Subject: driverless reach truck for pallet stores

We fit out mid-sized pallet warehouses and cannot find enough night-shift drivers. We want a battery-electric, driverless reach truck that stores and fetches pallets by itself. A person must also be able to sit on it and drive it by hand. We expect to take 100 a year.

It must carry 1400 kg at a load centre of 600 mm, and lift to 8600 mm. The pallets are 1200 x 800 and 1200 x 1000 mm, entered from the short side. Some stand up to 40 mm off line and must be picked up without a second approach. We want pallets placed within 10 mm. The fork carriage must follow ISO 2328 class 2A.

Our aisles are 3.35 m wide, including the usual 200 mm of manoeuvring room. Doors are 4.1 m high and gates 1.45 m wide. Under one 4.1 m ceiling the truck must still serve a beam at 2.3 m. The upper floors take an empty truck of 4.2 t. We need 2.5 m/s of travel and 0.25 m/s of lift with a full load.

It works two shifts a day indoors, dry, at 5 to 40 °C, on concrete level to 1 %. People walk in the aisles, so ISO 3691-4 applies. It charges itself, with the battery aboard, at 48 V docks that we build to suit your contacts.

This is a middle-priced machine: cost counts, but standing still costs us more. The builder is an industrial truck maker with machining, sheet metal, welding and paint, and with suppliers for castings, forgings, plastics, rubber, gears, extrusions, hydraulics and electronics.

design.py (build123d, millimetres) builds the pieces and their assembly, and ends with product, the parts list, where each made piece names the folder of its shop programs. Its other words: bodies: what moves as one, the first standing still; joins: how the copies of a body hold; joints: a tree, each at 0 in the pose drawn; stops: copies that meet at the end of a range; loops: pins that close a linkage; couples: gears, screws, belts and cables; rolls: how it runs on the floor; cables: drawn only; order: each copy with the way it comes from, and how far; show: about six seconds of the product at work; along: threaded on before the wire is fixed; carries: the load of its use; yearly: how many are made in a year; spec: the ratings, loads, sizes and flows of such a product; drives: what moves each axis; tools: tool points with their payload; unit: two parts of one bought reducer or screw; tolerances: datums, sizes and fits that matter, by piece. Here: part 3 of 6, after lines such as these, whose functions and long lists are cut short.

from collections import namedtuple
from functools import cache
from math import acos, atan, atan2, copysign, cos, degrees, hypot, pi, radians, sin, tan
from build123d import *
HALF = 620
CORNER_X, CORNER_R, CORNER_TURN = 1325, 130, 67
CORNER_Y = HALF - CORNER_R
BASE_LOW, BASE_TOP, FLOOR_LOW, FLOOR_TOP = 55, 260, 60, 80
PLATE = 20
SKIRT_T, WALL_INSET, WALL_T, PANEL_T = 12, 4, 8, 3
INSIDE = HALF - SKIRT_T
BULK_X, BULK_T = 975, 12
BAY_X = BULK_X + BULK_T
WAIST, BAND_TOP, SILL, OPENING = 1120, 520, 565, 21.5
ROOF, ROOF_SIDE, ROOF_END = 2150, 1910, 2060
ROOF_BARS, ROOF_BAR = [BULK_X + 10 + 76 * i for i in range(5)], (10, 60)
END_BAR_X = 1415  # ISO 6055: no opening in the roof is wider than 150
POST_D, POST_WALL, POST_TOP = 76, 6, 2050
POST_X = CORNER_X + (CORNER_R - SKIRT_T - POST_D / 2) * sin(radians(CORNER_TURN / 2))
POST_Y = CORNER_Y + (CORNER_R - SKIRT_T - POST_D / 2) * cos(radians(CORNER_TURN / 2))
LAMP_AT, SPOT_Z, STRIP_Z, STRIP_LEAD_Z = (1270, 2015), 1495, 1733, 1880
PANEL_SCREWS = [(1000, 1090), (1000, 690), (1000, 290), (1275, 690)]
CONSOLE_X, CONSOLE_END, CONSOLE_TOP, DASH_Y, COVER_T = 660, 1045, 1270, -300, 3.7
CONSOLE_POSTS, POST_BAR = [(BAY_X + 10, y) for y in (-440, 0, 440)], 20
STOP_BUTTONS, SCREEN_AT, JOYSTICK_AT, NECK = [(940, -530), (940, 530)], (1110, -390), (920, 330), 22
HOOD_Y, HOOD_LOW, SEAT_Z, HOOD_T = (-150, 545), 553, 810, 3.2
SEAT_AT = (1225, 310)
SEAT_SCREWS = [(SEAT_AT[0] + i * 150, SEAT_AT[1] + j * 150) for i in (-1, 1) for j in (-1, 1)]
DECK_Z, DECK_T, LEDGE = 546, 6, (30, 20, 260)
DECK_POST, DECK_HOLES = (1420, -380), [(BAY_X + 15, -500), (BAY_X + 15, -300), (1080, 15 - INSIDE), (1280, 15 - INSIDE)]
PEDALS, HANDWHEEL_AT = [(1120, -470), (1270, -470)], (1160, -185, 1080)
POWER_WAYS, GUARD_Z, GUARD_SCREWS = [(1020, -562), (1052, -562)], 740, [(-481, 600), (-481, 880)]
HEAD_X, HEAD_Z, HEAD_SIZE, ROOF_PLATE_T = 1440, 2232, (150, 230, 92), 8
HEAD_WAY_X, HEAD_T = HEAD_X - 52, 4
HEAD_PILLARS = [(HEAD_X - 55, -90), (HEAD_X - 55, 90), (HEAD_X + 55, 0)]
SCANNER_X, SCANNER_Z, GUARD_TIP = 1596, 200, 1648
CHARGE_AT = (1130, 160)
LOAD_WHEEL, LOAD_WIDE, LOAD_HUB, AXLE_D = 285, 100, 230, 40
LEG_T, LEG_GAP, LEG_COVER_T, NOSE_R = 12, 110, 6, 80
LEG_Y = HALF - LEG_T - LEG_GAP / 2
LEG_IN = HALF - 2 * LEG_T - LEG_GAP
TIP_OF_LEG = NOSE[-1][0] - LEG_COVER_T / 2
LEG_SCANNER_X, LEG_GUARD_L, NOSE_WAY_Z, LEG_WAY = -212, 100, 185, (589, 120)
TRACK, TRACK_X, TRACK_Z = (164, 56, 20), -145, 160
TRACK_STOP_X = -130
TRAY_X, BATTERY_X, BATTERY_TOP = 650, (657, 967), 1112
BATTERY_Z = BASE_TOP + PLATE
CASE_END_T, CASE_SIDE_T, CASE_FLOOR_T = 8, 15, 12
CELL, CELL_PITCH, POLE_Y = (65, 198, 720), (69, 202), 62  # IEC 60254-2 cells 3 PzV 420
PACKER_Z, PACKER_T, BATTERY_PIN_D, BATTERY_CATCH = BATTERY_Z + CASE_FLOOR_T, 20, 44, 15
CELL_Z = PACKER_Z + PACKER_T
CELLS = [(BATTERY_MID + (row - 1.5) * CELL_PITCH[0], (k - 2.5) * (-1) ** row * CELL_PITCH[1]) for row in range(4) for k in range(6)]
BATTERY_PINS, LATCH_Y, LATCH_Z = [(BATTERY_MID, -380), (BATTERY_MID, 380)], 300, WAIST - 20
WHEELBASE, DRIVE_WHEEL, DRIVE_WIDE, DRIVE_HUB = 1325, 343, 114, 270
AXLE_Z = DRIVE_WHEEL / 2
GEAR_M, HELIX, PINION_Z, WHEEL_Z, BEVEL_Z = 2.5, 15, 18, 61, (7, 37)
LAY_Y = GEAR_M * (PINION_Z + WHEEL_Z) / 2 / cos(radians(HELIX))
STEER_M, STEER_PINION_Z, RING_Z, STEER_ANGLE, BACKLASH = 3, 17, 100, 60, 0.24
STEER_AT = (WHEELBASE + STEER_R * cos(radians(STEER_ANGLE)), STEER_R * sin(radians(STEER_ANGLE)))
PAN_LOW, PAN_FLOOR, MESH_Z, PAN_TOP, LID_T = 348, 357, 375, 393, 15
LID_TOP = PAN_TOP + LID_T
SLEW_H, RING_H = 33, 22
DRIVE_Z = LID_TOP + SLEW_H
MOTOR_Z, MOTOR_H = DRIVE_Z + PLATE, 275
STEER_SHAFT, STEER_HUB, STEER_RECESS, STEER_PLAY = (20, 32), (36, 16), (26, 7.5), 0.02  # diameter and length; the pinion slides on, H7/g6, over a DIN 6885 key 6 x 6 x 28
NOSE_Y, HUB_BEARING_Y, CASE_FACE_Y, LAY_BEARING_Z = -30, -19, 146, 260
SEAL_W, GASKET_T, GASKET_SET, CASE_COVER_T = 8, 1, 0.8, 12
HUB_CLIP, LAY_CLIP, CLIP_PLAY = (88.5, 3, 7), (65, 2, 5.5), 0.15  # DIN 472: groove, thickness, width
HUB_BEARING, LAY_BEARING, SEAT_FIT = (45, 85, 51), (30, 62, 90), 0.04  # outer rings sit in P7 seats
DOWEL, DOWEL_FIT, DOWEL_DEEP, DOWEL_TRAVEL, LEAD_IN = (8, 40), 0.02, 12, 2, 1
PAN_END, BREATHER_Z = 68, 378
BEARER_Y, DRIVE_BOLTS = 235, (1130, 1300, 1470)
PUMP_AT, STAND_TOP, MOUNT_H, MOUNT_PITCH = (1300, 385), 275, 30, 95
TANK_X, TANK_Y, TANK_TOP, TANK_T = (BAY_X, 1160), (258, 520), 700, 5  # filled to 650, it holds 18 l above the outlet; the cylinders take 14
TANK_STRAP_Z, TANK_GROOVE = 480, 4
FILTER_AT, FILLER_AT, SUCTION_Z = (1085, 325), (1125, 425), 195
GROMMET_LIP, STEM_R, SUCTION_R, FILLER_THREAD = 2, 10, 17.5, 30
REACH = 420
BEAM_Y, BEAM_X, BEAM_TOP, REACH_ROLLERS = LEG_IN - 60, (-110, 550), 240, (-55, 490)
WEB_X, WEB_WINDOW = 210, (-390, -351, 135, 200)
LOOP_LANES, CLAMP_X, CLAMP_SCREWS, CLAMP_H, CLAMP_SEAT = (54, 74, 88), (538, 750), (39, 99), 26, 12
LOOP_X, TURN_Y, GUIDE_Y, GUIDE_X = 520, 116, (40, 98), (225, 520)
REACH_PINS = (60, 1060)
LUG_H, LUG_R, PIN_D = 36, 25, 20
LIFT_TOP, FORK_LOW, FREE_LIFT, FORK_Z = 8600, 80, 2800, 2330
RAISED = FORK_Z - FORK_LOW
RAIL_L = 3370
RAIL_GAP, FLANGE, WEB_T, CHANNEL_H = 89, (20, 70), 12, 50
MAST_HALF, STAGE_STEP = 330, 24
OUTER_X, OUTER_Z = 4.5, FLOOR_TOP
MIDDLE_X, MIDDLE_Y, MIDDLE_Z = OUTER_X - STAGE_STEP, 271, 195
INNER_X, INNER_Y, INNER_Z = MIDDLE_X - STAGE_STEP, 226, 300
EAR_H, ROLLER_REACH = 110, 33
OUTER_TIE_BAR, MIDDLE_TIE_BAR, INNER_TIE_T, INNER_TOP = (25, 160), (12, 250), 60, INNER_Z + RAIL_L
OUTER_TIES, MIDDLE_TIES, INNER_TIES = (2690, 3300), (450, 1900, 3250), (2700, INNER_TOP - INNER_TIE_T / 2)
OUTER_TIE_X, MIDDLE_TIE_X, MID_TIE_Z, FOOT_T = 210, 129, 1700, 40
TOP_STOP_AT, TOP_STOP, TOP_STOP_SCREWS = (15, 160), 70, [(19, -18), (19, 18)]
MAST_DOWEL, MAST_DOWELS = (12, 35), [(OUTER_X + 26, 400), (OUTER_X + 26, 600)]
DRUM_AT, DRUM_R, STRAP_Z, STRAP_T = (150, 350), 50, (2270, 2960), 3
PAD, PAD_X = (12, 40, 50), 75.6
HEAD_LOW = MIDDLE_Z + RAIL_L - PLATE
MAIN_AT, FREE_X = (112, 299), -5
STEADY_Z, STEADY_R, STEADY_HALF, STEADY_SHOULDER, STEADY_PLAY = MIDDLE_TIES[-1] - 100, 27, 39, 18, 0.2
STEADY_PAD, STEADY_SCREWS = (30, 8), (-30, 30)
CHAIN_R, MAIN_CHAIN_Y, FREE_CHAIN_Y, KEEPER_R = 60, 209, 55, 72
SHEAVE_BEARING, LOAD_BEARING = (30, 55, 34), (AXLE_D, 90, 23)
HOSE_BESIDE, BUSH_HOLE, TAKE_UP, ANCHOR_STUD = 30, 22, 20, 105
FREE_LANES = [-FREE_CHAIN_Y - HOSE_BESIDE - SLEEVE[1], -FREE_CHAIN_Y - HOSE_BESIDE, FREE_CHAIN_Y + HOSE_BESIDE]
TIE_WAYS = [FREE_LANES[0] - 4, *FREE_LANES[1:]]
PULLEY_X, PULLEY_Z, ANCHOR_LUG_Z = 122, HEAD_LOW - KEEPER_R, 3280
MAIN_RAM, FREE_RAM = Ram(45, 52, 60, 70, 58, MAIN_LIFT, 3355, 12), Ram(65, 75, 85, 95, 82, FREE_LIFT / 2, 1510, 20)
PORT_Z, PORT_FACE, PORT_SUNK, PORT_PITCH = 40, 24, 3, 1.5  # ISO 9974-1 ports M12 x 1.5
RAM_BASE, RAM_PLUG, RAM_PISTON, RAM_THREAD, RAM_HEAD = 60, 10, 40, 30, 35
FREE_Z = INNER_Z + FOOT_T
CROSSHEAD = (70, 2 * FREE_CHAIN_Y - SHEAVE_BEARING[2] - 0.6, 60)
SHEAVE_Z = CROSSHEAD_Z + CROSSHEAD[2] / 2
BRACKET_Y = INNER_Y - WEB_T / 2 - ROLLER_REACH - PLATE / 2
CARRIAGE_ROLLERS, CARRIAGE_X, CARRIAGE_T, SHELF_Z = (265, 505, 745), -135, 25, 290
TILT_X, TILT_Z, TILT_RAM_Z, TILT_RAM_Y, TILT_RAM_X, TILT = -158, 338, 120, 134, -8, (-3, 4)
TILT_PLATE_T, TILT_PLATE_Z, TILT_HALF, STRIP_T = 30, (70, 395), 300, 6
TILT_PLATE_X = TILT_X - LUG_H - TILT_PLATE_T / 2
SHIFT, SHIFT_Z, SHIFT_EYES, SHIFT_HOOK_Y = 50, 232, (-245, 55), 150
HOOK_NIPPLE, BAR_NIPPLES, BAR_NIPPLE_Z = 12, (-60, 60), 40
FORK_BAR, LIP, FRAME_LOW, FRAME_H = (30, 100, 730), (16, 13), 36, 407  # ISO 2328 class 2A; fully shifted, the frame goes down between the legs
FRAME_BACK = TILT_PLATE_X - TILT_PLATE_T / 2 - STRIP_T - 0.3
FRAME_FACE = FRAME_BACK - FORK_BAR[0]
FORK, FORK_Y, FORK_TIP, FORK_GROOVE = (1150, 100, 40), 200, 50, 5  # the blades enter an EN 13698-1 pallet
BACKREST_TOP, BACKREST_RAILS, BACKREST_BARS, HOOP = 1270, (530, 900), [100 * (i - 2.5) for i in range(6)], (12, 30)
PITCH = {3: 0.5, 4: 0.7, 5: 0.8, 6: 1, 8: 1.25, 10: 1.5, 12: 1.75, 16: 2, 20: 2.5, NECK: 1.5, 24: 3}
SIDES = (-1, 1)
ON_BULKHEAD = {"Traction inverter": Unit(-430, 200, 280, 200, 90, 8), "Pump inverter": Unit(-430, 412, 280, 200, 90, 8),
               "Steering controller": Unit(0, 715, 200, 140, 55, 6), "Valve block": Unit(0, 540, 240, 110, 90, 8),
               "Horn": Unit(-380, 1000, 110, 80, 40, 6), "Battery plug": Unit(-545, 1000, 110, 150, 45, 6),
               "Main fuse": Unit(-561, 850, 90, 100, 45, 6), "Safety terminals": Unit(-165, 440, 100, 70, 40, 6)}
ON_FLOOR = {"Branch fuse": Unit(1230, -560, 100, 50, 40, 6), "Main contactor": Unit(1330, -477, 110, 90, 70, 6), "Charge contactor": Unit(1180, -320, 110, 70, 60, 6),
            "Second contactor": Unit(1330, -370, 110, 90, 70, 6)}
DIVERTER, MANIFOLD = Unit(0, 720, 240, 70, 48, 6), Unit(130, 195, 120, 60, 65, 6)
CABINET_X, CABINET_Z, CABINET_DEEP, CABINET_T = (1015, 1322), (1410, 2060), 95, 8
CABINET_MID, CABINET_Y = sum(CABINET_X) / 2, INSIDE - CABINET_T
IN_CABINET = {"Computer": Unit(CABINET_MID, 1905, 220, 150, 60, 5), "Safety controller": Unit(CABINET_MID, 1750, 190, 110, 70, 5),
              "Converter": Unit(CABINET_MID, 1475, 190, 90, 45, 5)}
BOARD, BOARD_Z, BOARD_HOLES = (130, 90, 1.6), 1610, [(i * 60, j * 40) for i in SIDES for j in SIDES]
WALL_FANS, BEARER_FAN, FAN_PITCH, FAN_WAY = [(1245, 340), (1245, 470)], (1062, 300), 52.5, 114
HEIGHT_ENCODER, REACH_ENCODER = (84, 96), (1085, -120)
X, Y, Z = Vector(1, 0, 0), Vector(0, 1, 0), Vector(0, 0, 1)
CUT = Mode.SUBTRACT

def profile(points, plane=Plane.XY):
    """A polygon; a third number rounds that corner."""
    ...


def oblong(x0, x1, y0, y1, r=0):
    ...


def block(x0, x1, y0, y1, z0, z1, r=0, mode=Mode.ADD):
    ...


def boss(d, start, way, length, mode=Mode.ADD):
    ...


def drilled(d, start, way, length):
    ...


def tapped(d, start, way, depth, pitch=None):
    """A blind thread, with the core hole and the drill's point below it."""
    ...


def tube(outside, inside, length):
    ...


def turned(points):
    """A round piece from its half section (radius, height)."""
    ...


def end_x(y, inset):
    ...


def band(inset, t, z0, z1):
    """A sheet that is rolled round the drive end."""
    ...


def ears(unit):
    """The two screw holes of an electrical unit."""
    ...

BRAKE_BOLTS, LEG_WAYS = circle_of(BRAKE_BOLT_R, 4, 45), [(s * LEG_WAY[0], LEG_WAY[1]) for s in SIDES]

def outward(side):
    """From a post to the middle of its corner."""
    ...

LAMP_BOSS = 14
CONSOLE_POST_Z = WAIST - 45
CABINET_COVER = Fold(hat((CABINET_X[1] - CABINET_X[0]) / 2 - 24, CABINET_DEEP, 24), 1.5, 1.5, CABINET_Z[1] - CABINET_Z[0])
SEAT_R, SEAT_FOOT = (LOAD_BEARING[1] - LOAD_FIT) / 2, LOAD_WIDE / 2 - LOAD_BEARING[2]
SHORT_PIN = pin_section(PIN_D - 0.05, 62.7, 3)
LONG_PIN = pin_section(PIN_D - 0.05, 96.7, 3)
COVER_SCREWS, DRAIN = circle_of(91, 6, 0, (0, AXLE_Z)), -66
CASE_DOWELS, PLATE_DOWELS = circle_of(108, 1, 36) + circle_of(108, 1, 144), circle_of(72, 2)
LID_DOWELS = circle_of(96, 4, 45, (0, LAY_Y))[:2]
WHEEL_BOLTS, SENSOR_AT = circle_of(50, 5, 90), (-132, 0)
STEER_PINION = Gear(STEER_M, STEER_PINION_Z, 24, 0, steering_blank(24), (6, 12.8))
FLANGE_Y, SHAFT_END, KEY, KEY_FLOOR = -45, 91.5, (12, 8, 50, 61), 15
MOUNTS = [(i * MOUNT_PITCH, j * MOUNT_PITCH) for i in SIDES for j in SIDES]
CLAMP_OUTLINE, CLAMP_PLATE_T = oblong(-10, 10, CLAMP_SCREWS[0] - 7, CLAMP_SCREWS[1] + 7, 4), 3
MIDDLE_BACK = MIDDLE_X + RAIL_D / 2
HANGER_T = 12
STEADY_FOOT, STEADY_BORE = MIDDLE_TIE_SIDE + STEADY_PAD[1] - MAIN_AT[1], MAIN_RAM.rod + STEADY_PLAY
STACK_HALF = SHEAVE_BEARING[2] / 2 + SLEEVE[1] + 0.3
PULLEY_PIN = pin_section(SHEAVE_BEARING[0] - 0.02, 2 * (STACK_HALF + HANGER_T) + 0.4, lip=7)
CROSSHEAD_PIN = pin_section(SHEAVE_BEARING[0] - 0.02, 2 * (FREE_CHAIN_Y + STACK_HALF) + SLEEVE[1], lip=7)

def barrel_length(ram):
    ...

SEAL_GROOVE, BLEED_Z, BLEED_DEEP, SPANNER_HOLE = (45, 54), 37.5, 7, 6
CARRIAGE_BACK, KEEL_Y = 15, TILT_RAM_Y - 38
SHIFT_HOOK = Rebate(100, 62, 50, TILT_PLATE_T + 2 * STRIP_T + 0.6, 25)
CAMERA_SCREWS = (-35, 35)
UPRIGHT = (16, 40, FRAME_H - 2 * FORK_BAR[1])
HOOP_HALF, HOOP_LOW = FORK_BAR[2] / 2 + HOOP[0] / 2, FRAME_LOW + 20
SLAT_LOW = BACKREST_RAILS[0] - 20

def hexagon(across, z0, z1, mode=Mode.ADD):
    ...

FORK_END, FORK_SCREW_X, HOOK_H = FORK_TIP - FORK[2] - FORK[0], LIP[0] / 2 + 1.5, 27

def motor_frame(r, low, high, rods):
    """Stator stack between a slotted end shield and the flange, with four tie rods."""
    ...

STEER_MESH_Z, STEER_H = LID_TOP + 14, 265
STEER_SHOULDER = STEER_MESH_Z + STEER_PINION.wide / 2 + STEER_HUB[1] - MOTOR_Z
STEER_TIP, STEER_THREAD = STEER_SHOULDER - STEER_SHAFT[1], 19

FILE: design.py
def make_steering_output():
    """A screw in the shaft's tapped end draws the pinion against the shoulder."""
    low, shoulder, seat = STEER_TIP, STEER_SHOULDER, (STEER_SHAFT[0] - STEER_PLAY) / 2
    with BuildPart() as part:
        add(turned([(0, low), (seat, low), (seat, shoulder), (12.5, shoulder), (12.5, 20), (35, 20), (35, 60), (0, 60)]))
        block(0, 12.5, -2.98, 2.98, low + 2, shoulder - 2)
        tapped(8, (0, 0, low), Z, STEER_THREAD)
    return part.part


PUMP_SCREWS, PUMP_MOTOR_H = [(0, s * 53.2) for s in SIDES], 355


def make_pump_motor():
    with BuildPart() as part:
        block(-112, 112, -112, 112, 0, 15, 16)
        motor_frame(110, 15, PUMP_MOTOR_H, 20)
        block(-135, -100, -45, 45, PUMP_MOTOR_H - 65, PUMP_MOTOR_H - 10, 6)
        for x, y in MOUNTS:
            drilled(9, (x, y, 0), Z, 15)
        for x, y in PUMP_SCREWS:
            drilled(10, (x, y, 0), Z, 22)
        drilled(82.7, (0, 0, 0), Z, 7)
        drilled(16.1, (0, 0, 0), Z, 35)
    return part.part


def make_pump():
    """SAE A flange and pilot; its nine-tooth spline in the motor's shaft is drawn plain"""
    with BuildPart() as part:
        extrude(profile([(0, -78, 14), (62, 0, 46), (0, 78, 14), (-62, 0, 46)]), 14, dir=-Z)
        boss(82.55, (0, 0, 0), Z, 6)
        boss(16, (0, 0, 0), Z, 30)
        block(-45, 45, -40, 40, -130, -14, 14)
        boss(46, (-60, 0, SUCTION_Z - STAND_TOP - MOUNT_H), X, 20)
        boss(30, (0, -50, SUCTION_Z - STAND_TOP - MOUNT_H), Y, 15)
        for x, y in PUMP_SCREWS:
            drilled(11, (x, y, 0), -Z, 14)
    return part.part


def make_rubber_mount():
    with BuildPart() as part:
        boss(30, (0, 0, 0), Z, MOUNT_H)
        boss(8, (0, 0, 0), -Z, 8)
        drilled(8, (0, 0, MOUNT_H), -Z, 12)
    return part.part


def make_tank_grommet(r):
    """Its wall of 3 is squeezed to 2.5 between the tank and a stem of that radius; the bead holds it in."""
    return turned([(r - 0.3, -7), (r + 2.5, -7), (r + 3.4, -TANK_T), (r + 2.7, -TANK_T), (r + 2.7, 0), (r + 6.5, 0), (r + 6.5, GROMMET_LIP), (r - 0.3, GROMMET_LIP)])


def stem(tail, r=STEM_R):
    """Its barb catches behind the grommet."""
    return [(r - 2, -tail), (r - 0.5, -tail), (r - 0.5, -14), (r + 0.6, -9.2), (r, -9.2), (r, 0)]


def make_return_filter():
    return turned([*stem(520), (48, 0), (48, 64), (40, 70), (0, 70), (0, 0), (STEM_R - 2, 0)])


def make_filler_neck():
    return turned([*stem(40), (20, 0), (20, 4), (FILLER_THREAD / 2, 4), (FILLER_THREAD / 2, 20), (STEM_R - 2, 20)])


def make_filler_cap():
    return turned([(0, -120), (2.5, -120), (2.5, 20), (FILLER_THREAD / 2, 20), (FILLER_THREAD / 2, 7), (28, 7), (28, 44), (20, 50), (0, 50)])


def make_suction_fitting():
    """Its bore of 28 passes 33 l/min at 0.9 m/s."""
    return turned([*stem(90, SUCTION_R), (24, 0), (24, 6), (16, 6), (16, 24), (14, 24), (14, -10), (SUCTION_R - 2, -14)])


def make_breather():
    return necked(12, 12, [(9, 0), (9, 7), (6, 7), (6, 11), (10, 11), (10, 20), (0, 22)])


def make_grease_nipple():
    with BuildPart() as part:
        add(necked(6, 5.5, [(3, 3), (2.2, 4.5), (3.2, 6.5), (2, 9), (0, 9)]))
        hexagon(7, 0, 3)
    return part.part


PORT_VALVE = (13, 20)


def make_port_valve():
    """A banjo on its hollow screw; the hose comes from -Y."""
    middle, tail = PORT_VALVE
    with BuildPart() as part:
        add(necked(12, 14, [(11, 0), (11, 22), (0, 22)]))
        hexagon(19, 22, 28)
        boss(14, (0, 0, middle), -Y, tail)
        drilled(8, (0, 0, -14), Z, middle + 18)
        drilled(7.5, (0, 0, middle), -Y, tail)
    return part.part


def make_bleed_screw():
    seat = BLEED_DEEP + 2 * PITCH[5]
    with BuildPart() as part:
        add(turned([(0, -seat - 0.54), (1.2, -seat - 0.54), (2, -seat - 0.06), (2, -6), (2.5, -6), (2.5, 1), (0, 1)]))
        hexagon(7, 1, 4)
    return part.part


def make_cable_bush():
    return turned([(9, -6), (BUSH_HOLE / 2 - 0.3, -6), (BUSH_HOLE / 2 + 0.25, -5), (BUSH_HOLE / 2 + 0.25, 0), (13.5, 0), (13.5, 2), (9, 2)])


def make_unit(unit, poles=0, valves=0):
    """An electrical unit on its base plate, with power terminals or solenoids."""
    w, h = unit.wide / 2, unit.high / 2
    with BuildPart() as part:
        block(-w, w, -h, h, 0, 8, 4)
        block(22 - w, w - 22, 3 - h, h - 3, 8, unit.deep - 15, 6)
        for k in range(poles):
            boss(18, (pole(unit, k, poles), 0, unit.deep - 15), Z, 15)
        for k in range(valves):
            boss(36, (pole(unit, k, valves), 22, unit.deep - 15), Z, 15)
            boss(20, (pole(unit, k, valves), -28, unit.deep - 15), Z, 10)
        if not poles and not valves:
            block(-w / 2, w / 2, -12, 12, unit.deep - 15, unit.deep, 3)
        for s in SIDES:
            drilled(1.1 * unit.screw, (s * (w - 10), 0, 0), Z, 8)
    return part.part


def pole(unit, k, count):
    return (k + 0.5 - count / 2) * (unit.wide - 44) / count


def make_cell():
    w, l, h = CELL
    with BuildPart() as part:
        block(-w / 2, w / 2, -l / 2, l / 2, 0, h, 3)
        boss(36, (0, 0, h), Z, 22)
        for s in SIDES:
            boss(40, (0, s * POLE_Y, h), Z, 16)
    return part.part


def make_double_barrel(bore, outside, rod, start, stroke, piston, eye, eye_wide, hole):
    """A double-acting cylinder along X from its eye, whose pin lies along Y."""
    end = start + 10 + piston + stroke + 20
    with BuildPart() as part:
        boss(eye, (0, -eye_wide / 2, 0), Y, eye_wide)
        block(0, start + 1, -min(eye_wide, 20) / 2, min(eye_wide, 20) / 2, -0.4 * eye, 0.4 * eye)
        boss(outside, (start, 0, 0), X, end - start)
        for x in (start + 10, end - 12):
            boss(16, (x, 0, 0), Z, outside / 2 + 8)
        drilled(bore, (start + 10, 0, 0), X, piston + stroke)
        drilled(rod + 0.06, (end - 20, 0, 0), X, 20)
        drilled(hole, (0, -eye_wide, 0), Y, 2 * eye_wide)
    return part.part


def make_double_rod(bore, rod, start, piston, span, eye, eye_wide, hole):
    """start: where the piston begins; span: from pin to pin."""
    with BuildPart() as part:
        boss(bore - 0.06, (start, 0, 0), X, piston)
        boss(rod, (start, 0, 0), X, span - start - (eye if rod > eye_wide else eye / 4))
        block(span - eye - 1, span, -eye_wide / 2 + 1, eye_wide / 2 - 1, -0.3 * eye, 0.3 * eye)
        boss(eye, (span, -eye_wide / 2, 0), Y, eye_wide)
        drilled(hole, (span, -eye_wide, 0), Y, 2 * eye_wide)
    return part.part


TILT_ARM = TILT_Z - TILT_RAM_Z
TILT_OUT, TILT_IN = TILT_ARM * sin(radians(TILT[1])), -TILT_ARM * sin(radians(TILT[0]))


def make_reach_barrel():
    return make_double_barrel(50, 60, 30, 32, REACH, 35, 44, 21, PIN_D)


def make_reach_rod():
    return make_double_rod(50, 30, 42 + REACH, 35, REACH_PINS[1] - REACH_PINS[0], 44, 21, PIN_D)


def make_tilt_barrel():
    return make_double_barrel(50, 60, 20, 20, TILT_OUT + TILT_IN + 0.2, 16, 40, 65, PIN_D)


def make_tilt_rod():
    return make_double_rod(50, 20, 30.1 + TILT_IN, 16, TILT_RAM_X - TILT_X, 40, 21, PIN_D)


SHIFT_SPAN, SHIFT_BLOCK = SHIFT_EYES[1] - SHIFT_EYES[0], TILT_PLATE_X - FRAME_BACK


def make_shift_barrel():
    """Its clevis straddles the tilt plate beside the window."""
    with BuildPart() as part:
        add(make_double_barrel(50, 60, 25, 40, 2 * SHIFT, 30, 40, 62, PIN_D))
        block(12, 41, -31, 31, -16, 16)
        block(-21, 27, -TILT_PLATE_T / 2 - 1, TILT_PLATE_T / 2 + 1, -21, 21, mode=CUT)
    return part.part


def make_shift_rod():
    with BuildPart() as part:
        boss(50 - 0.06, (50 + SHIFT, 0, 0), X, 30)
        boss(25, (50 + SHIFT, 0, 0), X, SHIFT_SPAN - 50 - SHIFT)
        block(SHIFT_SPAN - 25, SHIFT_SPAN + 25, -SHIFT_BLOCK, SHIFT_BLOCK, -25, 25)
        drilled(24, (SHIFT_SPAN, -SHIFT_BLOCK, 0), Y, 2 * SHIFT_BLOCK)
    return part.part


def make_chain_anchor():
    with BuildPart() as part:
        block(-11, 11, -16, 16, 0, 50, 3)
        boss(16, (0, 0, 0), -Z, ANCHOR_STUD)
        boss(8, (0, -19, 38), Y, 38)
    return part.part


def make_seat():
    """It faces -Y: suspension base, cushion and a backrest."""
    def pad(z, half, front, back, r):
        return profile(oblong(-half, half, front, back, r), Plane.XY.offset(z))

    with BuildPart() as part:
        block(-170, 170, -170, 170, 0, 8, 10)
        block(-135, 135, -135, 135, 8, 70, 20)
        loft([pad(65, 185, -215, 185, 50), pad(105, 205, -240, 195, 70), pad(150, 203, -236, 195, 70), pad(180, 170, -195, 185, 65)])
        loft([pad(170, 165, 95, 190, 35), pad(290, 182, 85, 198, 45), pad(420, 178, 105, 200, 40), pad(530, 155, 125, 200, 32), pad(580, 110, 145, 195, 22)])
        for x, y in SEAT_SCREWS:
            drilled(9, (x - SEAT_AT[0], y - SEAT_AT[1], 0), Z, 8)
    return part.part


def make_handwheel_base():
    with BuildPart() as part:
        add(turned([(0, 0), (42, 0), (42, 50), (25, 70), (10.03, 70), (10.03, 60.03), (16, 60.03), (16, 39.97), (0, 39.97)]))
        for s in SIDES:
            drilled(6, (s * 28, 0, 0), Z, 14)
    return part.part


def make_handwheel():
    with BuildPart() as part:
        add(turned([(0, 40), (15.9, 40), (15.9, 60), (10, 60), (10, 72), (30, 72), (84, 88), (84, 94), (0, 94)]))
        with Locations((0, 0, 94)):
            Torus(88, 12)
        boss(30, (0, 66, 90), Z, 45)
    return part.part


def necked(neck, length, section):
    """A round lamp or button on its threaded neck."""
    return turned([(0, -length), (neck / 2, -length), (neck / 2, 0), *section])


def make_stop_button():
    return necked(NECK, 22, [(15, 0), (15, 12), (10, 12), (10, 20), (20, 20), (20, 27), (12, 32), (0, 33)])


def make_joystick():
    return necked(NECK, 22, [(32, 0), (30, 12), (10, 35), (9, 50), (17, 62), (19, 95), (12, 108), (0, 110)])


def make_beacon():
    return necked(NECK, 18, [(27, 0), (27, 22), (25, 22), (24, 70, 4), (14, 88, 10), (0, 90)])


def make_green_lamp():
    return necked(16, 19, [(36, 0), (36, 8), (30, 10), (26, 20, 10), (0, 26)])


def make_steering_sensor():
    return necked(12, 21, [(8, 0), (8, 4), (6, 4), (6, 35), (0, 35)])


def make_oil_plug():
    return necked(12, 12, [(8.5, 0), (8.5, 4), (0, 4)])


def make_screen():
    with BuildPart() as part:
        add(necked(NECK, 22, [(22, 0), (22, 14), (0, 14)]))
        extrude(profile([(-25, 10, 8), (95, 10, 8), (95, 112, 10), (-78, 112, 10)], Plane.XZ), 24, both=True)
    return part.part


def make_spot_lamp():
    with BuildPart() as part:
        add(necked(12, 13, [(11, 0), (11, 12), (0, 12)]))
        extrude(profile(oblong(-40, 40, 10, 90, 18), Plane.XZ), 28, both=True)
        for s in SIDES:
            drilled(52, (0, s * 28, 50), -s * Y, 4)
    return part.part


def make_signal_strip():
    r = CORNER_R - WALL_INSET
    with BuildPart() as part:
        revolve(profile([(r, -180), (r + 8, -176), (r + 8, 176), (r, 180)], Plane.XZ), Axis.Z, 26)
    return part.part


def make_bumper():
    with BuildPart() as part:
        add(band(-14, 14, BASE_LOW + 3, BASE_LOW + 43))
        split(bisect_by=Plane.YZ.offset(CORNER_X + 20))
    return part.part


def sensor(section, holes, d):
    with BuildPart() as part:
        add(turned(section))
        for s in SIDES:
            drilled(d, (0, s * holes, 0), Z, 12)
    return part.part


def make_navigation_laser():
    return sensor([(0, 0), (38, 0), (38, 28), (33, 30), (30, 62), (33, 64), (33, 68), (0, 68)], 25, 5)


def make_safety_scanner():
    return sensor([(0, 0), (40, 0), (40, 38), (30, 42), (38, 72), (40, 72), (40, 82), (0, 82)], 30, 6)


def footed(w, l, pitch, hole, body, high):
    with BuildPart() as part:
        block(-w / 2, w / 2, -l / 2, l / 2, 0, 5, 4)
        block(-w / 2, w / 2, -body / 2, body / 2, 5, high, 5)
        for s in SIDES:
            drilled(hole, (0, s * pitch, 0), Z, 5)
    return part.part


def make_reach_encoder():
    return footed(76, 96, 40, 6.6, 60, 76)


def make_height_encoder():
    """The wire leaves its nose upward."""
    with BuildPart() as part:
        add(footed(120, 116, 50, 6.6, 80, 120))
        block(-84, -55, -12, 12, 40, 70, 4)
    return part.part


def make_radio():
    return footed(56, 136, 60, 5.5, 100, 34)


def make_camera():
    return footed(20, 84, CAMERA_SCREWS[1], 5.5, 56, 32)


def make_pedal():
    with BuildPart() as part:
        add(footed(80, 140, 60, 6.6, 90, 16))
        extrude(profile([(45, 14), (-45, 14), (-45, 62, 5), (45, 22, 3)], Plane.YZ), 36, both=True)
    return part.part


def make_charge_contacts():
    with BuildPart() as part:
        block(-100, 100, -40, 40, 0, 10, 8)
        for s in SIDES:
            block(-65, 65, s * 19 - 12, s * 19 + 12, 10, 15, 4)
            drilled(9, (s * 85, 0, 0), Z, 10)
    return part.part

def make_fan():
    with BuildPart() as part:
        block(-60, 60, -60, 60, 0, 38, 6)
        drilled(FAN_WAY, (0, 0, 0), Z, 38)
        boss(48, (0, 0, 2), Z, 34)
        with Locations((0, 0, 19)):
            with PolarLocations(40, 5):
                Box(38, 2, 30, rotation=(40, 0, 0))
        for d in range(62, 114, 15):
            add(Pos(0, 0, 36) * tube(d + 3, d, 2))
        block(-60, 60, -2, 2, 35, 38)
        for s in SIDES:
            drilled(5.5, (s * FAN_PITCH, s * FAN_PITCH, 0), Z, 38)
    return part.part


def make_tip_sensor():
    with BuildPart() as part:
        extrude(profile([(0, -50), (0, 50), (-FORK_TIP, 46, 12), (-FORK_TIP, -46, 12)]), 18, dir=-Z)
        drilled(10, (-FORK_TIP, 0, -9), X, 2)
        for s in SIDES:
            drilled(6.6, (0, s * 35, -9), -X, FORK_TIP)
            drilled(11, (-12, s * 35, -9), -X, FORK_TIP)
    return part.part


def make_spacer():
    with BuildPart() as part:
        hexagon(5.5, 0, 10)
        boss(3, (0, 0, 0), -Z, 6)
        drilled(3, (0, 0, 10), -Z, 7)
    return part.part


def make_o_ring(ram):
    """Its cord of 2.5 is squeezed to 2 between the gland's neck and the collar's mouth."""
    with BuildPart() as part:
        Torus(ram.thread / 2 - 0.5, 1.25)
    return part.part


def make_post_cap():
    bore = POST_D / 2 - POST_WALL + 0.04
    return turned([(18, -15), (bore - 1, -15), (bore, -13), (bore, 0), (POST_D / 2, 0), (POST_D / 2, 4), (18, 4)])


def make_interface_board():
    with BuildPart() as part:
        block(-BOARD[0] / 2, BOARD[0] / 2, -BOARD[1] / 2, BOARD[1] / 2, 0, BOARD[2])
        for x, y in BOARD_HOLES:
            drilled(3.2, (x, y, 0), Z, BOARD[2])
    return part.part


# ---------------------------------------------------------------- where each copy stands
def sit(point, up=Z, along=None):
    return Location(Plane(point, x_dir=along, z_dir=up))


def side(y, x=0, z=0):
    """For a piece that is drawn as seen from the steering side."""
    return sit((x, y, z), -Y, X)


def cross(x, y=0, z=0):
    """For a piece that is drawn as seen from the drive end."""
    return sit((x, y, z), X, Y)


def level(z, x=0, y=0, turn=0):
    return Location((x, y, z), (0, 0, turn))


def above(places, distance):
    return [place * Pos(0, 0, distance) for place in places]


def both(z, points):
    return [level(z, x, y) for x, y in points]


def on_drive(z, points):
    return [level(z, WHEELBASE + x, y) for x, y in points]


def on_axle(y):
    return sit((WHEELBASE, y, AXLE_Z), Y, X)


def forks(z):
    return FORK_Z + z


RING_PITCH = 360 / RING_Z
STEER_TURN = 180 + STEER_ANGLE + (STEER_ANGLE - (STEER_ANGLE // RING_PITCH + 0.5) * RING_PITCH) * RING_Z / STEER_PINION_Z
LAY_TURN = 270 + 180 / WHEEL_Z
RAILS = [(x, s * y, z) for x, y, z in ((MIDDLE_X, MIDDLE_Y, MIDDLE_Z), (INNER_X, INNER_Y, INNER_Z)) for s in SIDES]
HEAD_EARS = [(x, s * y, z + RAIL_L) for x, y, z in ((OUTER_X, MAST_HALF - FLANGE[0] + WEB_T / 2, OUTER_Z), (MIDDLE_X, MIDDLE_Y, MIDDLE_Z)) for s in SIDES]
MAIN_RAMS = [level(FLOOR_TOP, MAIN_AT[0], s * MAIN_AT[1]) for s in SIDES]
FREE_RAMS = [level(FREE_Z, FREE_X)]
AXLES = [sit((0, s * LEG_Y, LOAD_WHEEL / 2), s * Y, X) for s in SIDES]
PULLEYS = [sit((PULLEY_X, s * MAIN_CHAIN_Y, PULLEY_Z), s * Y, X) for s in SIDES] + [sit((FREE_X, s * FREE_CHAIN_Y, SHEAVE_Z), -s * Y, X) for s in SIDES]
SHEAVES = [p * Rot(turn, 0, 0) * Pos(0, 0, HOSE_BESIDE) for p in PULLEYS[:2] for turn in (180, 0)] + [sit((FREE_X, y, SHEAVE_Z), copysign(1, y) * Y, X) for y in FREE_LANES]
REACH_Z = FLOOR_TOP + LUG_H
LUG_STEP = PLATE + 1
CLEVISES = [(x, 0, REACH_Z) for x in REACH_PINS[::-1]] + [(TILT_X, s * y, forks(z)) for y, z in ((BRACKET_Y, TILT_Z), (TILT_RAM_Y, TILT_RAM_Z)) for s in SIDES]
CLEVIS_HALF = LUG_STEP + PLATE / 2
SHORT_PINS = [sit((x, y - s * CLEVIS_HALF, z), s * Y) for x, y, z in CLEVISES for s in [copysign(1, y)]] + [sit((TILT_PLATE_X - CLEVIS_HALF, SHIFT_EYES[0], forks(SHIFT_Z)), X)]
LONG_PINS = [sit((TILT_RAM_X, s * (BRACKET_Y + PLATE / 2), forks(TILT_RAM_Z)), -s * Y) for s in SIDES]
PULLEY_PINS, CROSSHEAD_PINS = above(PULLEYS[:2], -STACK_HALF - HANGER_T), above(PULLEYS[3:], -STACK_HALF)
LOAD_PINS = [place * Pos(0, 0, LEG_GAP / 2 + LEG_T) * Rot(180, 0, 0) for place in AXLES]


def pin_ends(places, section):
    return above(places, max(z for _, z in section))


SMALL_WASHERS = pin_ends(SHORT_PINS, SHORT_PIN) + pin_ends(LONG_PINS, LONG_PIN)
PINION_WASHER = [sit((*STEER_AT, STEER_MESH_Z - STEER_PINION.wide / 2 + STEER_RECESS[1]), -Z)]
PULLEY_WASHERS = pin_ends(PULLEY_PINS, PULLEY_PIN) + pin_ends(CROSSHEAD_PINS, CROSSHEAD_PIN)
COVER_Y = CASE_FACE_Y + GASKET_SET + CASE_COVER_T
TANK_PORTS = [*both(TANK_TOP, [FILTER_AT, FILLER_AT]), sit((TANK_X[1], PUMP_AT[1], SUCTION_Z), X)]
PADS = [sit((PAD_X, s * (MAST_HALF - PAD[2]), z), s * Y, X) for z in STRAP_Z for s in SIDES]
STEADIES = [sit((MAIN_AT[0], s * MAIN_AT[1], STEADY_Z), Z, s * X) for s in SIDES]
TRACK_STOPS = [sit((TRACK_STOP_X, s * (LEG_IN - TRACK[2]), TRACK_Z), -s * Y) for s in SIDES]
# Chain anchors with the thickness that they pass: on the outer tie, the inner foot, the cylinder tie and the carriage
ANCHORS = [(level(z, x, s * y), t) for x, y, z, t in ((PULLEY_X + CHAIN_R, MAIN_CHAIN_Y, ANCHOR_LUG_Z + PLATE / 2, PLATE), (PULLEY_X - CHAIN_R, MAIN_CHAIN_Y, FREE_Z, FOOT_T),
                                                      (FREE_X + CHAIN_R, FREE_CHAIN_Y, MID_TIE_Z + INNER_TIE_T / 2, INNER_TIE_T), (FREE_X - CHAIN_R, FREE_CHAIN_Y, forks(SHELF_Z), PLATE)) for s in SIDES]
STRIPS = [sit((TILT_PLATE_X, -TILT_HALF, forks(z + s * STRIP_T)), Y, s * X) for s, z in zip(SIDES, TILT_PLATE_Z)]
FORK_BACKS = [side(s * FORK_Y, FRAME_FACE, FORK_Z) for s in SIDES]
TIP_X = FRAME_FACE + FORK_END
FORK_BARS = [sit((FRAME_BACK, 0, forks(FRAME_LOW + FRAME_H * (s > 0))), s * Z, s * Y) for s in SIDES]
SHIFT_HOOKS = [sit((FRAME_BACK, k * SHIFT_HOOK_Y, forks(z + s * (STRIP_T - SHIFT_HOOK.deep) - 0.3 * (s < 0))), -s * Z, s * Y) for s, z in zip(SIDES, TILT_PLATE_Z) for k in SIDES]
TILT_RAMS = [sit((TILT_RAM_X, s * TILT_RAM_Y, forks(TILT_RAM_Z)), Z, -X) for s in SIDES]
SHIFT_RAM = [sit((TILT_PLATE_X, SHIFT_EYES[0], forks(SHIFT_Z)), Z, Y)]
REACH_RAM = [sit((REACH_PINS[1], 0, REACH_Z), Z, -X)]
PANEL_TOPS = both(CONSOLE_TOP, [*STOP_BUTTONS, SCREEN_AT, JOYSTICK_AT])
HEAD_TOP = HEAD_Z + HEAD_SIZE[2]
PUMP_Z = STAND_TOP + MOUNT_H
NEAR_CLAMPS, FAR_CLAMPS = ([sit((CLAMP_X[0], 0, FLOOR_TOP), Z, s * X), sit((CLAMP_X[1], 0, BASE_TOP), -Z, -s * X)] for s in SIDES)
CLAMPS = [p for pair in zip(NEAR_CLAMPS, FAR_CLAMPS) for p in pair]
FANS = [side(INSIDE, x, z) for x, z in WALL_FANS] + [sit((BEARER_FAN[0], PLATE / 2 - BEARER_Y, BEARER_FAN[1]), Y, X)]
SCANNERS = [(SCANNER_X, 0), *[(LEG_SCANNER_X, s * LEG_Y) for s in SIDES]]
SPACERS = [side(CABINET_Y, CABINET_MID + u, BOARD_Z + v) for u, v in BOARD_HOLES]


def ram_places(name, ram, feet, out):
    """out: how far the plunger has risen."""
    top = RAM_BASE + barrel_length(ram)
    head, foot = top + 2, RAM_BASE + RAM_PLUG + out
    heights = {"base": 0, "barrel": RAM_BASE, "collar": top, "ring": top + RAM_THREAD, "gland": head, "seal": head + SEAL_GROOVE[1] - 8, "wiper": head + RAM_THREAD + RAM_HEAD - 7,
               "piston": foot, "plunger": foot + RAM_PISTON}
    return {f"{name} {piece}": above(feet, z) for piece, z in heights.items()}


PLACES = {
    "Floor plate": [level(FLOOR_TOP - PLATE / 2)],
    "Bulkhead": [cross(BULK_X + BULK_T / 2)],
    "Bearer": [side(s * BEARER_Y) for s in SIDES],
    "Skirt": [Location()], "Bay wall": [Location()], "Guard shell": [Location()], "Red panel": [Location()],
    "Guard post": [level(WAIST, POST_X, s * POST_Y) for s in SIDES],
    "Post cap": [level(POST_TOP, POST_X, s * POST_Y) for s in SIDES],
    "Grommet": [sit(Vector(POST_X, s * POST_Y, STRIP_LEAD_Z) + outward(s) * (POST_D / 2 - POST_WALL - 1), outward(s)) for s in SIDES],
    "Lamp boss": [sit((POST_X - POST_D / 2, -POST_Y, SPOT_Z), -X, Z)],
    "Cable bush": [level(ROOF + ROOF_PLATE_T, HEAD_WAY_X), level(HEAD_Z + 10, HEAD_WAY_X), sit((end_x(0, SKIRT_T), 0, SCANNER_Z - 25), -X), *[sit((x, y, DECK_Z), -Z) for x, y in PEDALS + POWER_WAYS]]
                  + [p * Pos(0, s * HOSE_BESIDE) for p, _ in ANCHORS[:2] for s in SIDES] + [level(MID_TIE_Z + INNER_TIE_T / 2, FREE_X + CHAIN_R, y) for y in TIE_WAYS]
                  + [cross(BAY_X, y, z) for y, z in LEG_WAYS] + [sit((TIP_OF_LEG, s * LEG_Y, NOSE_WAY_Z), -X) for s in SIDES],
    "Roof bar": [sit((x, INSIDE, ROOF - ROOF_BAR[1] / 2), -Y, X) for x in ROOF_BARS],
    "End bar": [side(0, END_BAR_X, ROOF - ROOF_BAR[1] / 2)],
    "Roof plate": [level(ROOF + ROOF_PLATE_T / 2)],
    "Scanner guard": [level(SCANNER_Z + 10)],
    "Leg wall": [side(s * (LEG_Y + k * (LEG_GAP + LEG_T) / 2)) for s in SIDES for k in (1, -1)],
    "Leg cover": [side(s * LEG_Y) for s in SIDES],
    "Leg guard": [level(SCANNER_Z + PLATE / 2, 0, s * LEG_Y) for s in SIDES],
    "Leg channel": [sit((TRACK_X, s * LEG_IN, TRACK_Z), X, s * Z) for s in SIDES],
    "Battery tray": [level(BASE_TOP + PLATE / 2)], "Battery pin": both(BATTERY_Z, BATTERY_PINS),
    "Console post": both(CONSOLE_POST_Z, CONSOLE_POSTS),
    "Deck post": both(FLOOR_TOP, [DECK_POST]),
    "Ledge": [sit((BAY_X + 15, DECK_HOLES[0][1] - 30, DECK_Z - 10), Y, -X), sit((DECK_HOLES[2][0] - 30, 15 - INSIDE, DECK_Z - 10), X, Y)],
    "Handwheel arm": [level(HANDWHEEL_AT[2])],
    "Cabinet plate": [side(CABINET_Y + CABINET_T / 2)],
    "Cabinet cover": [sit((CABINET_MID, CABINET_Y - CABINET_COVER.t / 2, sum(CABINET_Z) / 2), -Z, X)],
    "Pump stand": [side(PUMP_AT[1], PUMP_AT[0], FLOOR_TOP)],
    "Deck": [level(DECK_Z + DECK_T / 2)], "Cable guard": [level(GUARD_Z)],
    "Seat bracket": [side(SEAT_AT[1])],
    "Console": [Location()], "Hood": [Location()],
    "Head pillar": both(ROOF + ROOF_PLATE_T, HEAD_PILLARS),
    "Head plate": [level(HEAD_Z + 5, HEAD_X)], "Head cover": [level(HEAD_Z, HEAD_X)],
    "Battery end": [side(s * (INSIDE + CASE_END_T / 2)) for s in SIDES],
    "Battery side": [cross(BATTERY_X[0] + CASE_SIDE_T / 2), cross(BATTERY_X[1] - CASE_SIDE_T / 2)],
    "Battery floor": [level(BATTERY_Z + CASE_FLOOR_T / 2)],
    "Battery latch": [side(s * LATCH_Y) for s in SIDES],
    "Cell packer": [level(PACKER_Z + PACKER_T / 2)], "Cell": both(CELL_Z, CELLS),
    "Load hub": AXLES, "Load tyre": AXLES, "Load axle": LOAD_PINS, "Wheel brake": AXLES, "Wheel brake disc": AXLES,
    "Load bearing inner": [p * Pos(0, 0, z) for p in AXLES for z in (-LOAD_WIDE / 2, SEAT_FOOT)],
    "Load bearing outer": [p * Pos(0, 0, z) for p in AXLES for z in (-LOAD_WIDE / 2, SEAT_FOOT)],
    "Axle spacer": [p * Rot(turn, 0, 0) * Pos(0, 0, LOAD_WIDE / 2) for p in AXLES for turn in (0, 180)],
    "Gear case": [level(0, WHEELBASE)],
    "Cover gasket": [side(CASE_FACE_Y + GASKET_T / 2, WHEELBASE, AXLE_Z)],
    "Case cover": [side(COVER_Y - CASE_COVER_T / 2, WHEELBASE, AXLE_Z)],
    "Oil plug": [sit((WHEELBASE, COVER_Y, AXLE_Z + DRAIN), Y)], "Breather": [sit((WHEELBASE, PORT_SUNK - PAN_END, BREATHER_Z), -Y)],
    "Dowel": on_drive(PAN_TOP - DOWEL_DEEP, CASE_DOWELS) + on_drive(MOTOR_Z - DOWEL[1], PLATE_DOWELS) + on_drive(PAN_TOP + DOWEL_DEEP - DOWEL[1], LID_DOWELS),
    "Case lid": [level(PAN_TOP + LID_T / 2, WHEELBASE)],
    "Ring gear": [level(LID_TOP + RING_H / 2, WHEELBASE)],
    "Slewing outer": [level(LID_TOP, WHEELBASE)], "Slewing inner": [level(LID_TOP, WHEELBASE)],
    "Drive plate": [level(DRIVE_Z + PLATE / 2)],
    "Wheel shaft": [on_axle(0)], "Drive hub": [on_axle(0)], "Drive tyre": [on_axle(0)], "Crown wheel": [on_axle(0)],
    "Shaft key": [sit((WHEELBASE + s * KEY_FLOOR, KEY[3], AXLE_Z), s * X, Y) for s in SIDES],
    "Crown washer": [on_axle(SHAFT_END + 0.5)],
    "Hub circlip": [on_axle(HUB_BEARING_Y - HUB_CLIP[1])], "Lay circlip": [level(LAY_BEARING_Z + LAY_BEARING[2], WHEELBASE, LAY_Y)],
    "Shaft seal": [on_axle(NOSE_Y)],
    "Hub bearing inner": [on_axle(HUB_BEARING_Y)], "Hub bearing outer": [on_axle(HUB_BEARING_Y)],
    "Bevel pinion": [level(0, WHEELBASE, LAY_Y, LAY_TURN)],
    "Lay bearing inner": [level(LAY_BEARING_Z, WHEELBASE, LAY_Y)], "Lay bearing outer": [level(LAY_BEARING_Z, WHEELBASE, LAY_Y)],
    "Lay gear": [level(MESH_Z, WHEELBASE, LAY_Y, LAY_TURN)],
    "Gear key": [level(MESH_Z - 23.8, WHEELBASE, LAY_Y, LAY_TURN) * Pos(13.5, 0)],
    "Gear washer": [level(MESH_Z + 1, WHEELBASE, LAY_Y)],
    "Console washer": both(CONSOLE_TOP, CONSOLE_POSTS), "Stop washer": TRACK_STOPS,
    "Motor pinion": [level(MESH_Z, WHEELBASE, 0, 90)],
    "Traction stator": [level(MOTOR_Z, WHEELBASE)], "Traction rotor": [level(MOTOR_Z, WHEELBASE, 0, 90)],
    "Brake": [level(MOTOR_Z + MOTOR_H, WHEELBASE)], "Brake disc": [level(MOTOR_Z + MOTOR_H, WHEELBASE, 0, 90)],
    "Steering motor": [level(MOTOR_Z, *STEER_AT)], "Steering output": [level(MOTOR_Z, *STEER_AT, STEER_TURN)],
    "Steering pinion": [level(STEER_MESH_Z, *STEER_AT, STEER_TURN)],
    "Steering sensor": on_drive(MOTOR_Z, [SENSOR_AT]),
    "Rubber mount": [level(STAND_TOP, PUMP_AT[0] + x, PUMP_AT[1] + y) for x, y in MOUNTS],
    "Pump motor": [level(PUMP_Z, *PUMP_AT)], "Pump": [level(PUMP_Z, *PUMP_AT)],
    "Tank": [Location()],
    "Tank strap": [sit((BAY_X + 1, sum(TANK_Y) / 2, TANK_STRAP_Z), Z, -Y)],
    "Tank grommet": TANK_PORTS[:2], "Suction grommet": TANK_PORTS[2:],
    **{name: above([TANK_PORTS[k]], GROMMET_LIP) for name, k in (("Return filter", 0), ("Filler neck", 1), ("Filler cap", 1), ("Suction fitting", 2))},
    "Carriage floor": [level(FLOOR_TOP - PLATE / 2)],
    "Carriage beam": [side(s * (BEAM_Y - PLATE / 2)) for s in SIDES],
    "Carriage web": [cross(WEB_X)],
    "Hose guide": [side(s * y, 0, FLOOR_TOP) for s in SIDES for y in GUIDE_Y], "Near clamp": NEAR_CLAMPS, "Far clamp": FAR_CLAMPS, "Clamp plate": above(CLAMPS, CLAMP_H + CLAMP_PLATE_T / 2),
    "Lift manifold": [level(FLOOR_TOP, MANIFOLD.u, MANIFOLD.z)],
    "Carriage gusset": [level(FLOOR_TOP, 0, s * (MAST_HALF + BEAM_Y) / 2) for s in SIDES],
    "Mast cheek": [side(s * (MAST_HALF + PLATE / 2)) for s in SIDES],
    "Hose drum": [side(-MAST_HALF - PLATE, *DRUM_AT)],
    "Reach roller": [sit((x, s * BEAM_Y, TRACK_Z), s * Y, X) for s in SIDES for x in REACH_ROLLERS],
    "Reach barrel": REACH_RAM, "Reach rod": REACH_RAM,
    "Lug": [sit((x, y + s * LUG_STEP, z), -Y, X if k < 2 else -Z) for k, (x, y, z) in enumerate(CLEVISES) for s in SIDES],
    "Short pin": SHORT_PINS, "Long pin": LONG_PINS,
    "Small washer": SMALL_WASHERS + PINION_WASHER, "Pulley washer": PULLEY_WASHERS,
    "Outer rail": [level(OUTER_Z, OUTER_X, s * MAST_HALF, 90 + 90 * s) for s in SIDES],
    "Mast dowel": [sit((x, s * (MAST_HALF + PLATE), z), -s * Y) for s in SIDES for x, z in MAST_DOWELS],
    "Mast rail": [level(z, x, y) for x, y, z in RAILS],
    "Roller ear": [sit(p, Y, -X) for p in HEAD_EARS] + [sit(p, Y, X) for p in RAILS],
    "Mast roller": [sit((x - STAGE_STEP, y - s * WEB_T / 2, z + EAR_H / 2), -s * Y, Z) for (x, y, z), s in zip(HEAD_EARS, SIDES * 2)]
                   + [sit((x + STAGE_STEP, y + s * WEB_T / 2, z - EAR_H / 2), s * Y, Z) for (x, y, z), s in zip(RAILS, SIDES * 2)]
                   + [sit((INNER_X, s * (BRACKET_Y + PLATE / 2), forks(z)), s * Y, Z) for s in SIDES for z in CARRIAGE_ROLLERS],
    "Outer tie": [level(z, OUTER_X - 45, 0, -90) for z in OUTER_TIES],
    "Anchor lug": [level(ANCHOR_LUG_Z, 0, s * MAIN_CHAIN_Y) for s in SIDES],
    "Middle tie": [level(z, MIDDLE_BACK, 0, -90) for z in MIDDLE_TIES],
    "Middle head": [level(HEAD_LOW + PLATE / 2)],
    "Head bar": [cross(140, 0, HEAD_LOW + PLATE)],
    "Pulley hanger": [side(s * (MAIN_CHAIN_Y + k * (STACK_HALF + HANGER_T / 2)), PULLEY_X, PULLEY_Z) for s in SIDES for k in SIDES],
    "Inner foot": [level(INNER_Z + FOOT_T / 2)], "Cylinder tie": [level(MID_TIE_Z)], "Inner tie": [level(z) for z in INNER_TIES],
    "Top stop": [level(INNER_TOP + PLATE / 2, TOP_STOP_AT[0], s * TOP_STOP_AT[1]) for s in SIDES],
    "Cylinder strap": [sit((MAIN_AT[0], s * MAIN_AT[1], z), s * Z, X) for z in STRAP_Z for s in SIDES], "Strap pad": PADS,
    "Plunger steady": STEADIES, "Steady pad": [p * sit((-STEADY_HALF, STEADY_FOOT - STEADY_PAD[1] / 2, 0), X, -Z) for p in STEADIES],
    **ram_places("Main", MAIN_RAM, MAIN_RAMS, 0),
    **ram_places("Free", FREE_RAM, FREE_RAMS, RAISED / 2),
    "Port valve": [sit((x + ram.tube / 2 - PORT_SUNK, y, z + PORT_Z), X, -s * Z) for ram, x, y, z, s in (*[(MAIN_RAM, MAIN_AT[0], s * MAIN_AT[1], FLOOR_TOP, s) for s in SIDES], (FREE_RAM, FREE_X, 0, FREE_Z, -1))],
    "Bleed screw": [p * sit((ram.collar / 2, 0, RAM_BASE + barrel_length(ram) + 2 + BLEED_Z), X) for ram, feet in ((MAIN_RAM, MAIN_RAMS), (FREE_RAM, FREE_RAMS)) for p in feet],
    "Crosshead": [side(CROSSHEAD[1] / 2, FREE_X, SHEAVE_Z)], "Chain keeper": [cross(FREE_X, 0, SHEAVE_Z)],
    "Chain pulley": PULLEYS, "Pulley pin": PULLEY_PINS, "Crosshead pin": CROSSHEAD_PINS,
    **{f"Sheave bearing {ring}": above(PULLEYS, -SHEAVE_BEARING[2] / 2) for ring in ("inner", "outer")},
    "Hose sheave": SHEAVES, "Pulley spacer": above(SHEAVES, SHEAVE_BEARING[2] / 2 - HOSE_BESIDE),
    "Chain anchor": [p * Pos(0, 0, TAKE_UP) for p, _ in ANCHORS], "Anchor nut": [p * Rot(180, 0, 0) * Pos(0, 0, t) for p, t in ANCHORS],
    "Lock nut": [p for p, _ in ANCHORS] + [sit((LAMP_AT[0], s * INSIDE, LAMP_AT[1]), -s * Y) for s in SIDES],
    "Carriage bracket": [side(s * BRACKET_Y, 0, FORK_Z) for s in SIDES],
    "Carriage bar": [side(BRACKET_Y - PLATE / 2, CARRIAGE_X + CARRIAGE_T / 2, forks(z)) for z in (SHELF_Z - 60, DIVERTER.z)],
    "Carriage keel": [side(s * KEEL_Y, 0, FORK_Z) for s in SIDES],
    "Anchor shelf": [level(forks(SHELF_Z - PLATE / 2))],
    "Tilt bush": [side(s * BRACKET_Y + PLATE / 2, TILT_X, forks(TILT_Z)) for s in SIDES],
    "Tilt barrel": TILT_RAMS, "Tilt rod": TILT_RAMS,
    "Tilt plate": [cross(TILT_PLATE_X, 0, FORK_Z)], "Slide strip": STRIPS,
    "Shift barrel": SHIFT_RAM, "Shift rod": SHIFT_RAM,
    "Fork bar": FORK_BARS, "Shift hook": SHIFT_HOOKS,
    "Frame upright": [level(forks(FRAME_LOW + FORK_BAR[1]), FRAME_FACE + UPRIGHT[0] / 2, s * (FORK_BAR[2] - UPRIGHT[1]) / 2) for s in SIDES],
    "Shift post": [level(forks(FRAME_LOW + FORK_BAR[1]), FRAME_FACE + FORK_BAR[0] / 2, SHIFT_EYES[1])],
    "Grease nipple": [FORK_BARS[0] * sit((x, FORK_BAR[0], -BAR_NIPPLE_Z), Y) for x in BAR_NIPPLES] + [p * sit((0, SHIFT_HOOK.wide, -HOOK_NIPPLE), Y) for p in SHIFT_HOOKS[2:]],
    "Fork": FORK_BACKS,
    "Tip sensor": [level(FORK_Z, TIP_X, s * FORK_Y) for s in SIDES],
    "Backrest hoop": [cross(FRAME_FACE + HOOP[1] / 2, 0, forks(HOOP_LOW))],
    "Backrest rail": [side(FORK_BAR[2] / 2, FRAME_FACE + 15, forks(z)) for z in BACKREST_RAILS],
    "Backrest slat": [level(forks(SLAT_LOW), FRAME_FACE + 5, y) for y in BACKREST_BARS],
    "Camera": [sit((FRAME_FACE + 11, 0, forks(FRAME_LOW)), -Z, X)],
    **{name: [cross(BAY_X, unit.u, unit.z)] for name, unit in ON_BULKHEAD.items()},
    **{name: [level(FLOOR_TOP, unit.u, unit.z)] for name, unit in ON_FLOOR.items()},
    "Diverter valve": [sit((CARRIAGE_X, 0, forks(DIVERTER.z)), -X, -Y)],
    **{name: [side(CABINET_Y, unit.u, unit.z)] for name, unit in IN_CABINET.items()},
    "Board spacer": SPACERS, "Interface board": [side(CABINET_Y - 10, CABINET_MID, BOARD_Z)],
    "Fan": FANS,
    "Reach encoder": both(FLOOR_TOP, [REACH_ENCODER]), "Height encoder": both(FLOOR_TOP, [HEIGHT_ENCODER]),
    "Seat": [level(SEAT_Z + HOOD_T, *SEAT_AT)],
    "Pedal": both(DECK_Z + DECK_T, PEDALS),
    "Handwheel base": [level(HANDWHEEL_AT[2] + 5, *HANDWHEEL_AT[:2])], "Handwheel": [level(HANDWHEEL_AT[2] + 5, *HANDWHEEL_AT[:2])],
    "Stop button": PANEL_TOPS[:2], "Screen": PANEL_TOPS[2:3], "Joystick": PANEL_TOPS[3:],
    "Panel nut": [p * Rot(180, 0, 0) for p in [*above(PANEL_TOPS, -COVER_T), level(HEAD_TOP - HEAD_T, HEAD_X)]],
    "Beacon": [level(HEAD_TOP, HEAD_X)],
    "Radio": [level(HEAD_Z + 10, HEAD_X + 20)],
    "Navigation laser": [level(ROOF + ROOF_PLATE_T, HEAD_X)],
    "Safety scanner": [sit((x, y, SCANNER_Z), -Z, X) for x, y in SCANNERS],
    "Green lamp": [sit((LAMP_AT[0], s * (HALF - WALL_INSET), LAMP_AT[1]), s * Y) for s in SIDES],
    "Spot lamp": [sit((POST_X - POST_D / 2 - LAMP_BOSS, -POST_Y, SPOT_Z), -X, Z)],
    "Signal strip": [level(STRIP_Z, CORNER_X, s * CORNER_Y, s * 55 - 13) for s in SIDES],
    "Bumper": [Location()],
    "Charge contacts": [sit((CHARGE_AT[0], HALF, CHARGE_AT[1]), Y, X)],
}


def on_bulkhead(d):
    return [sit((BAY_X + 8, y, z), X) for unit in ON_BULKHEAD.values() if unit.screw == d for y, z in ears(unit)]


def under(z, points):
    return [sit((x, y, z), -Z) for x, y in points]


def pair(point, pitch):
    return [(point[0], point[1] + s * pitch) for s in SIDES]

# Standard, thread, length, places. All are class 10.9 or better, and those in steel go in with medium thread locker.
SCREWS = {
    "Panel screw": ("ISO7380", 6, 10, [sit((x, s * (HALF - WALL_INSET + PANEL_T), z), s * Y) for s in SIDES for x, z in PANEL_SCREWS]),
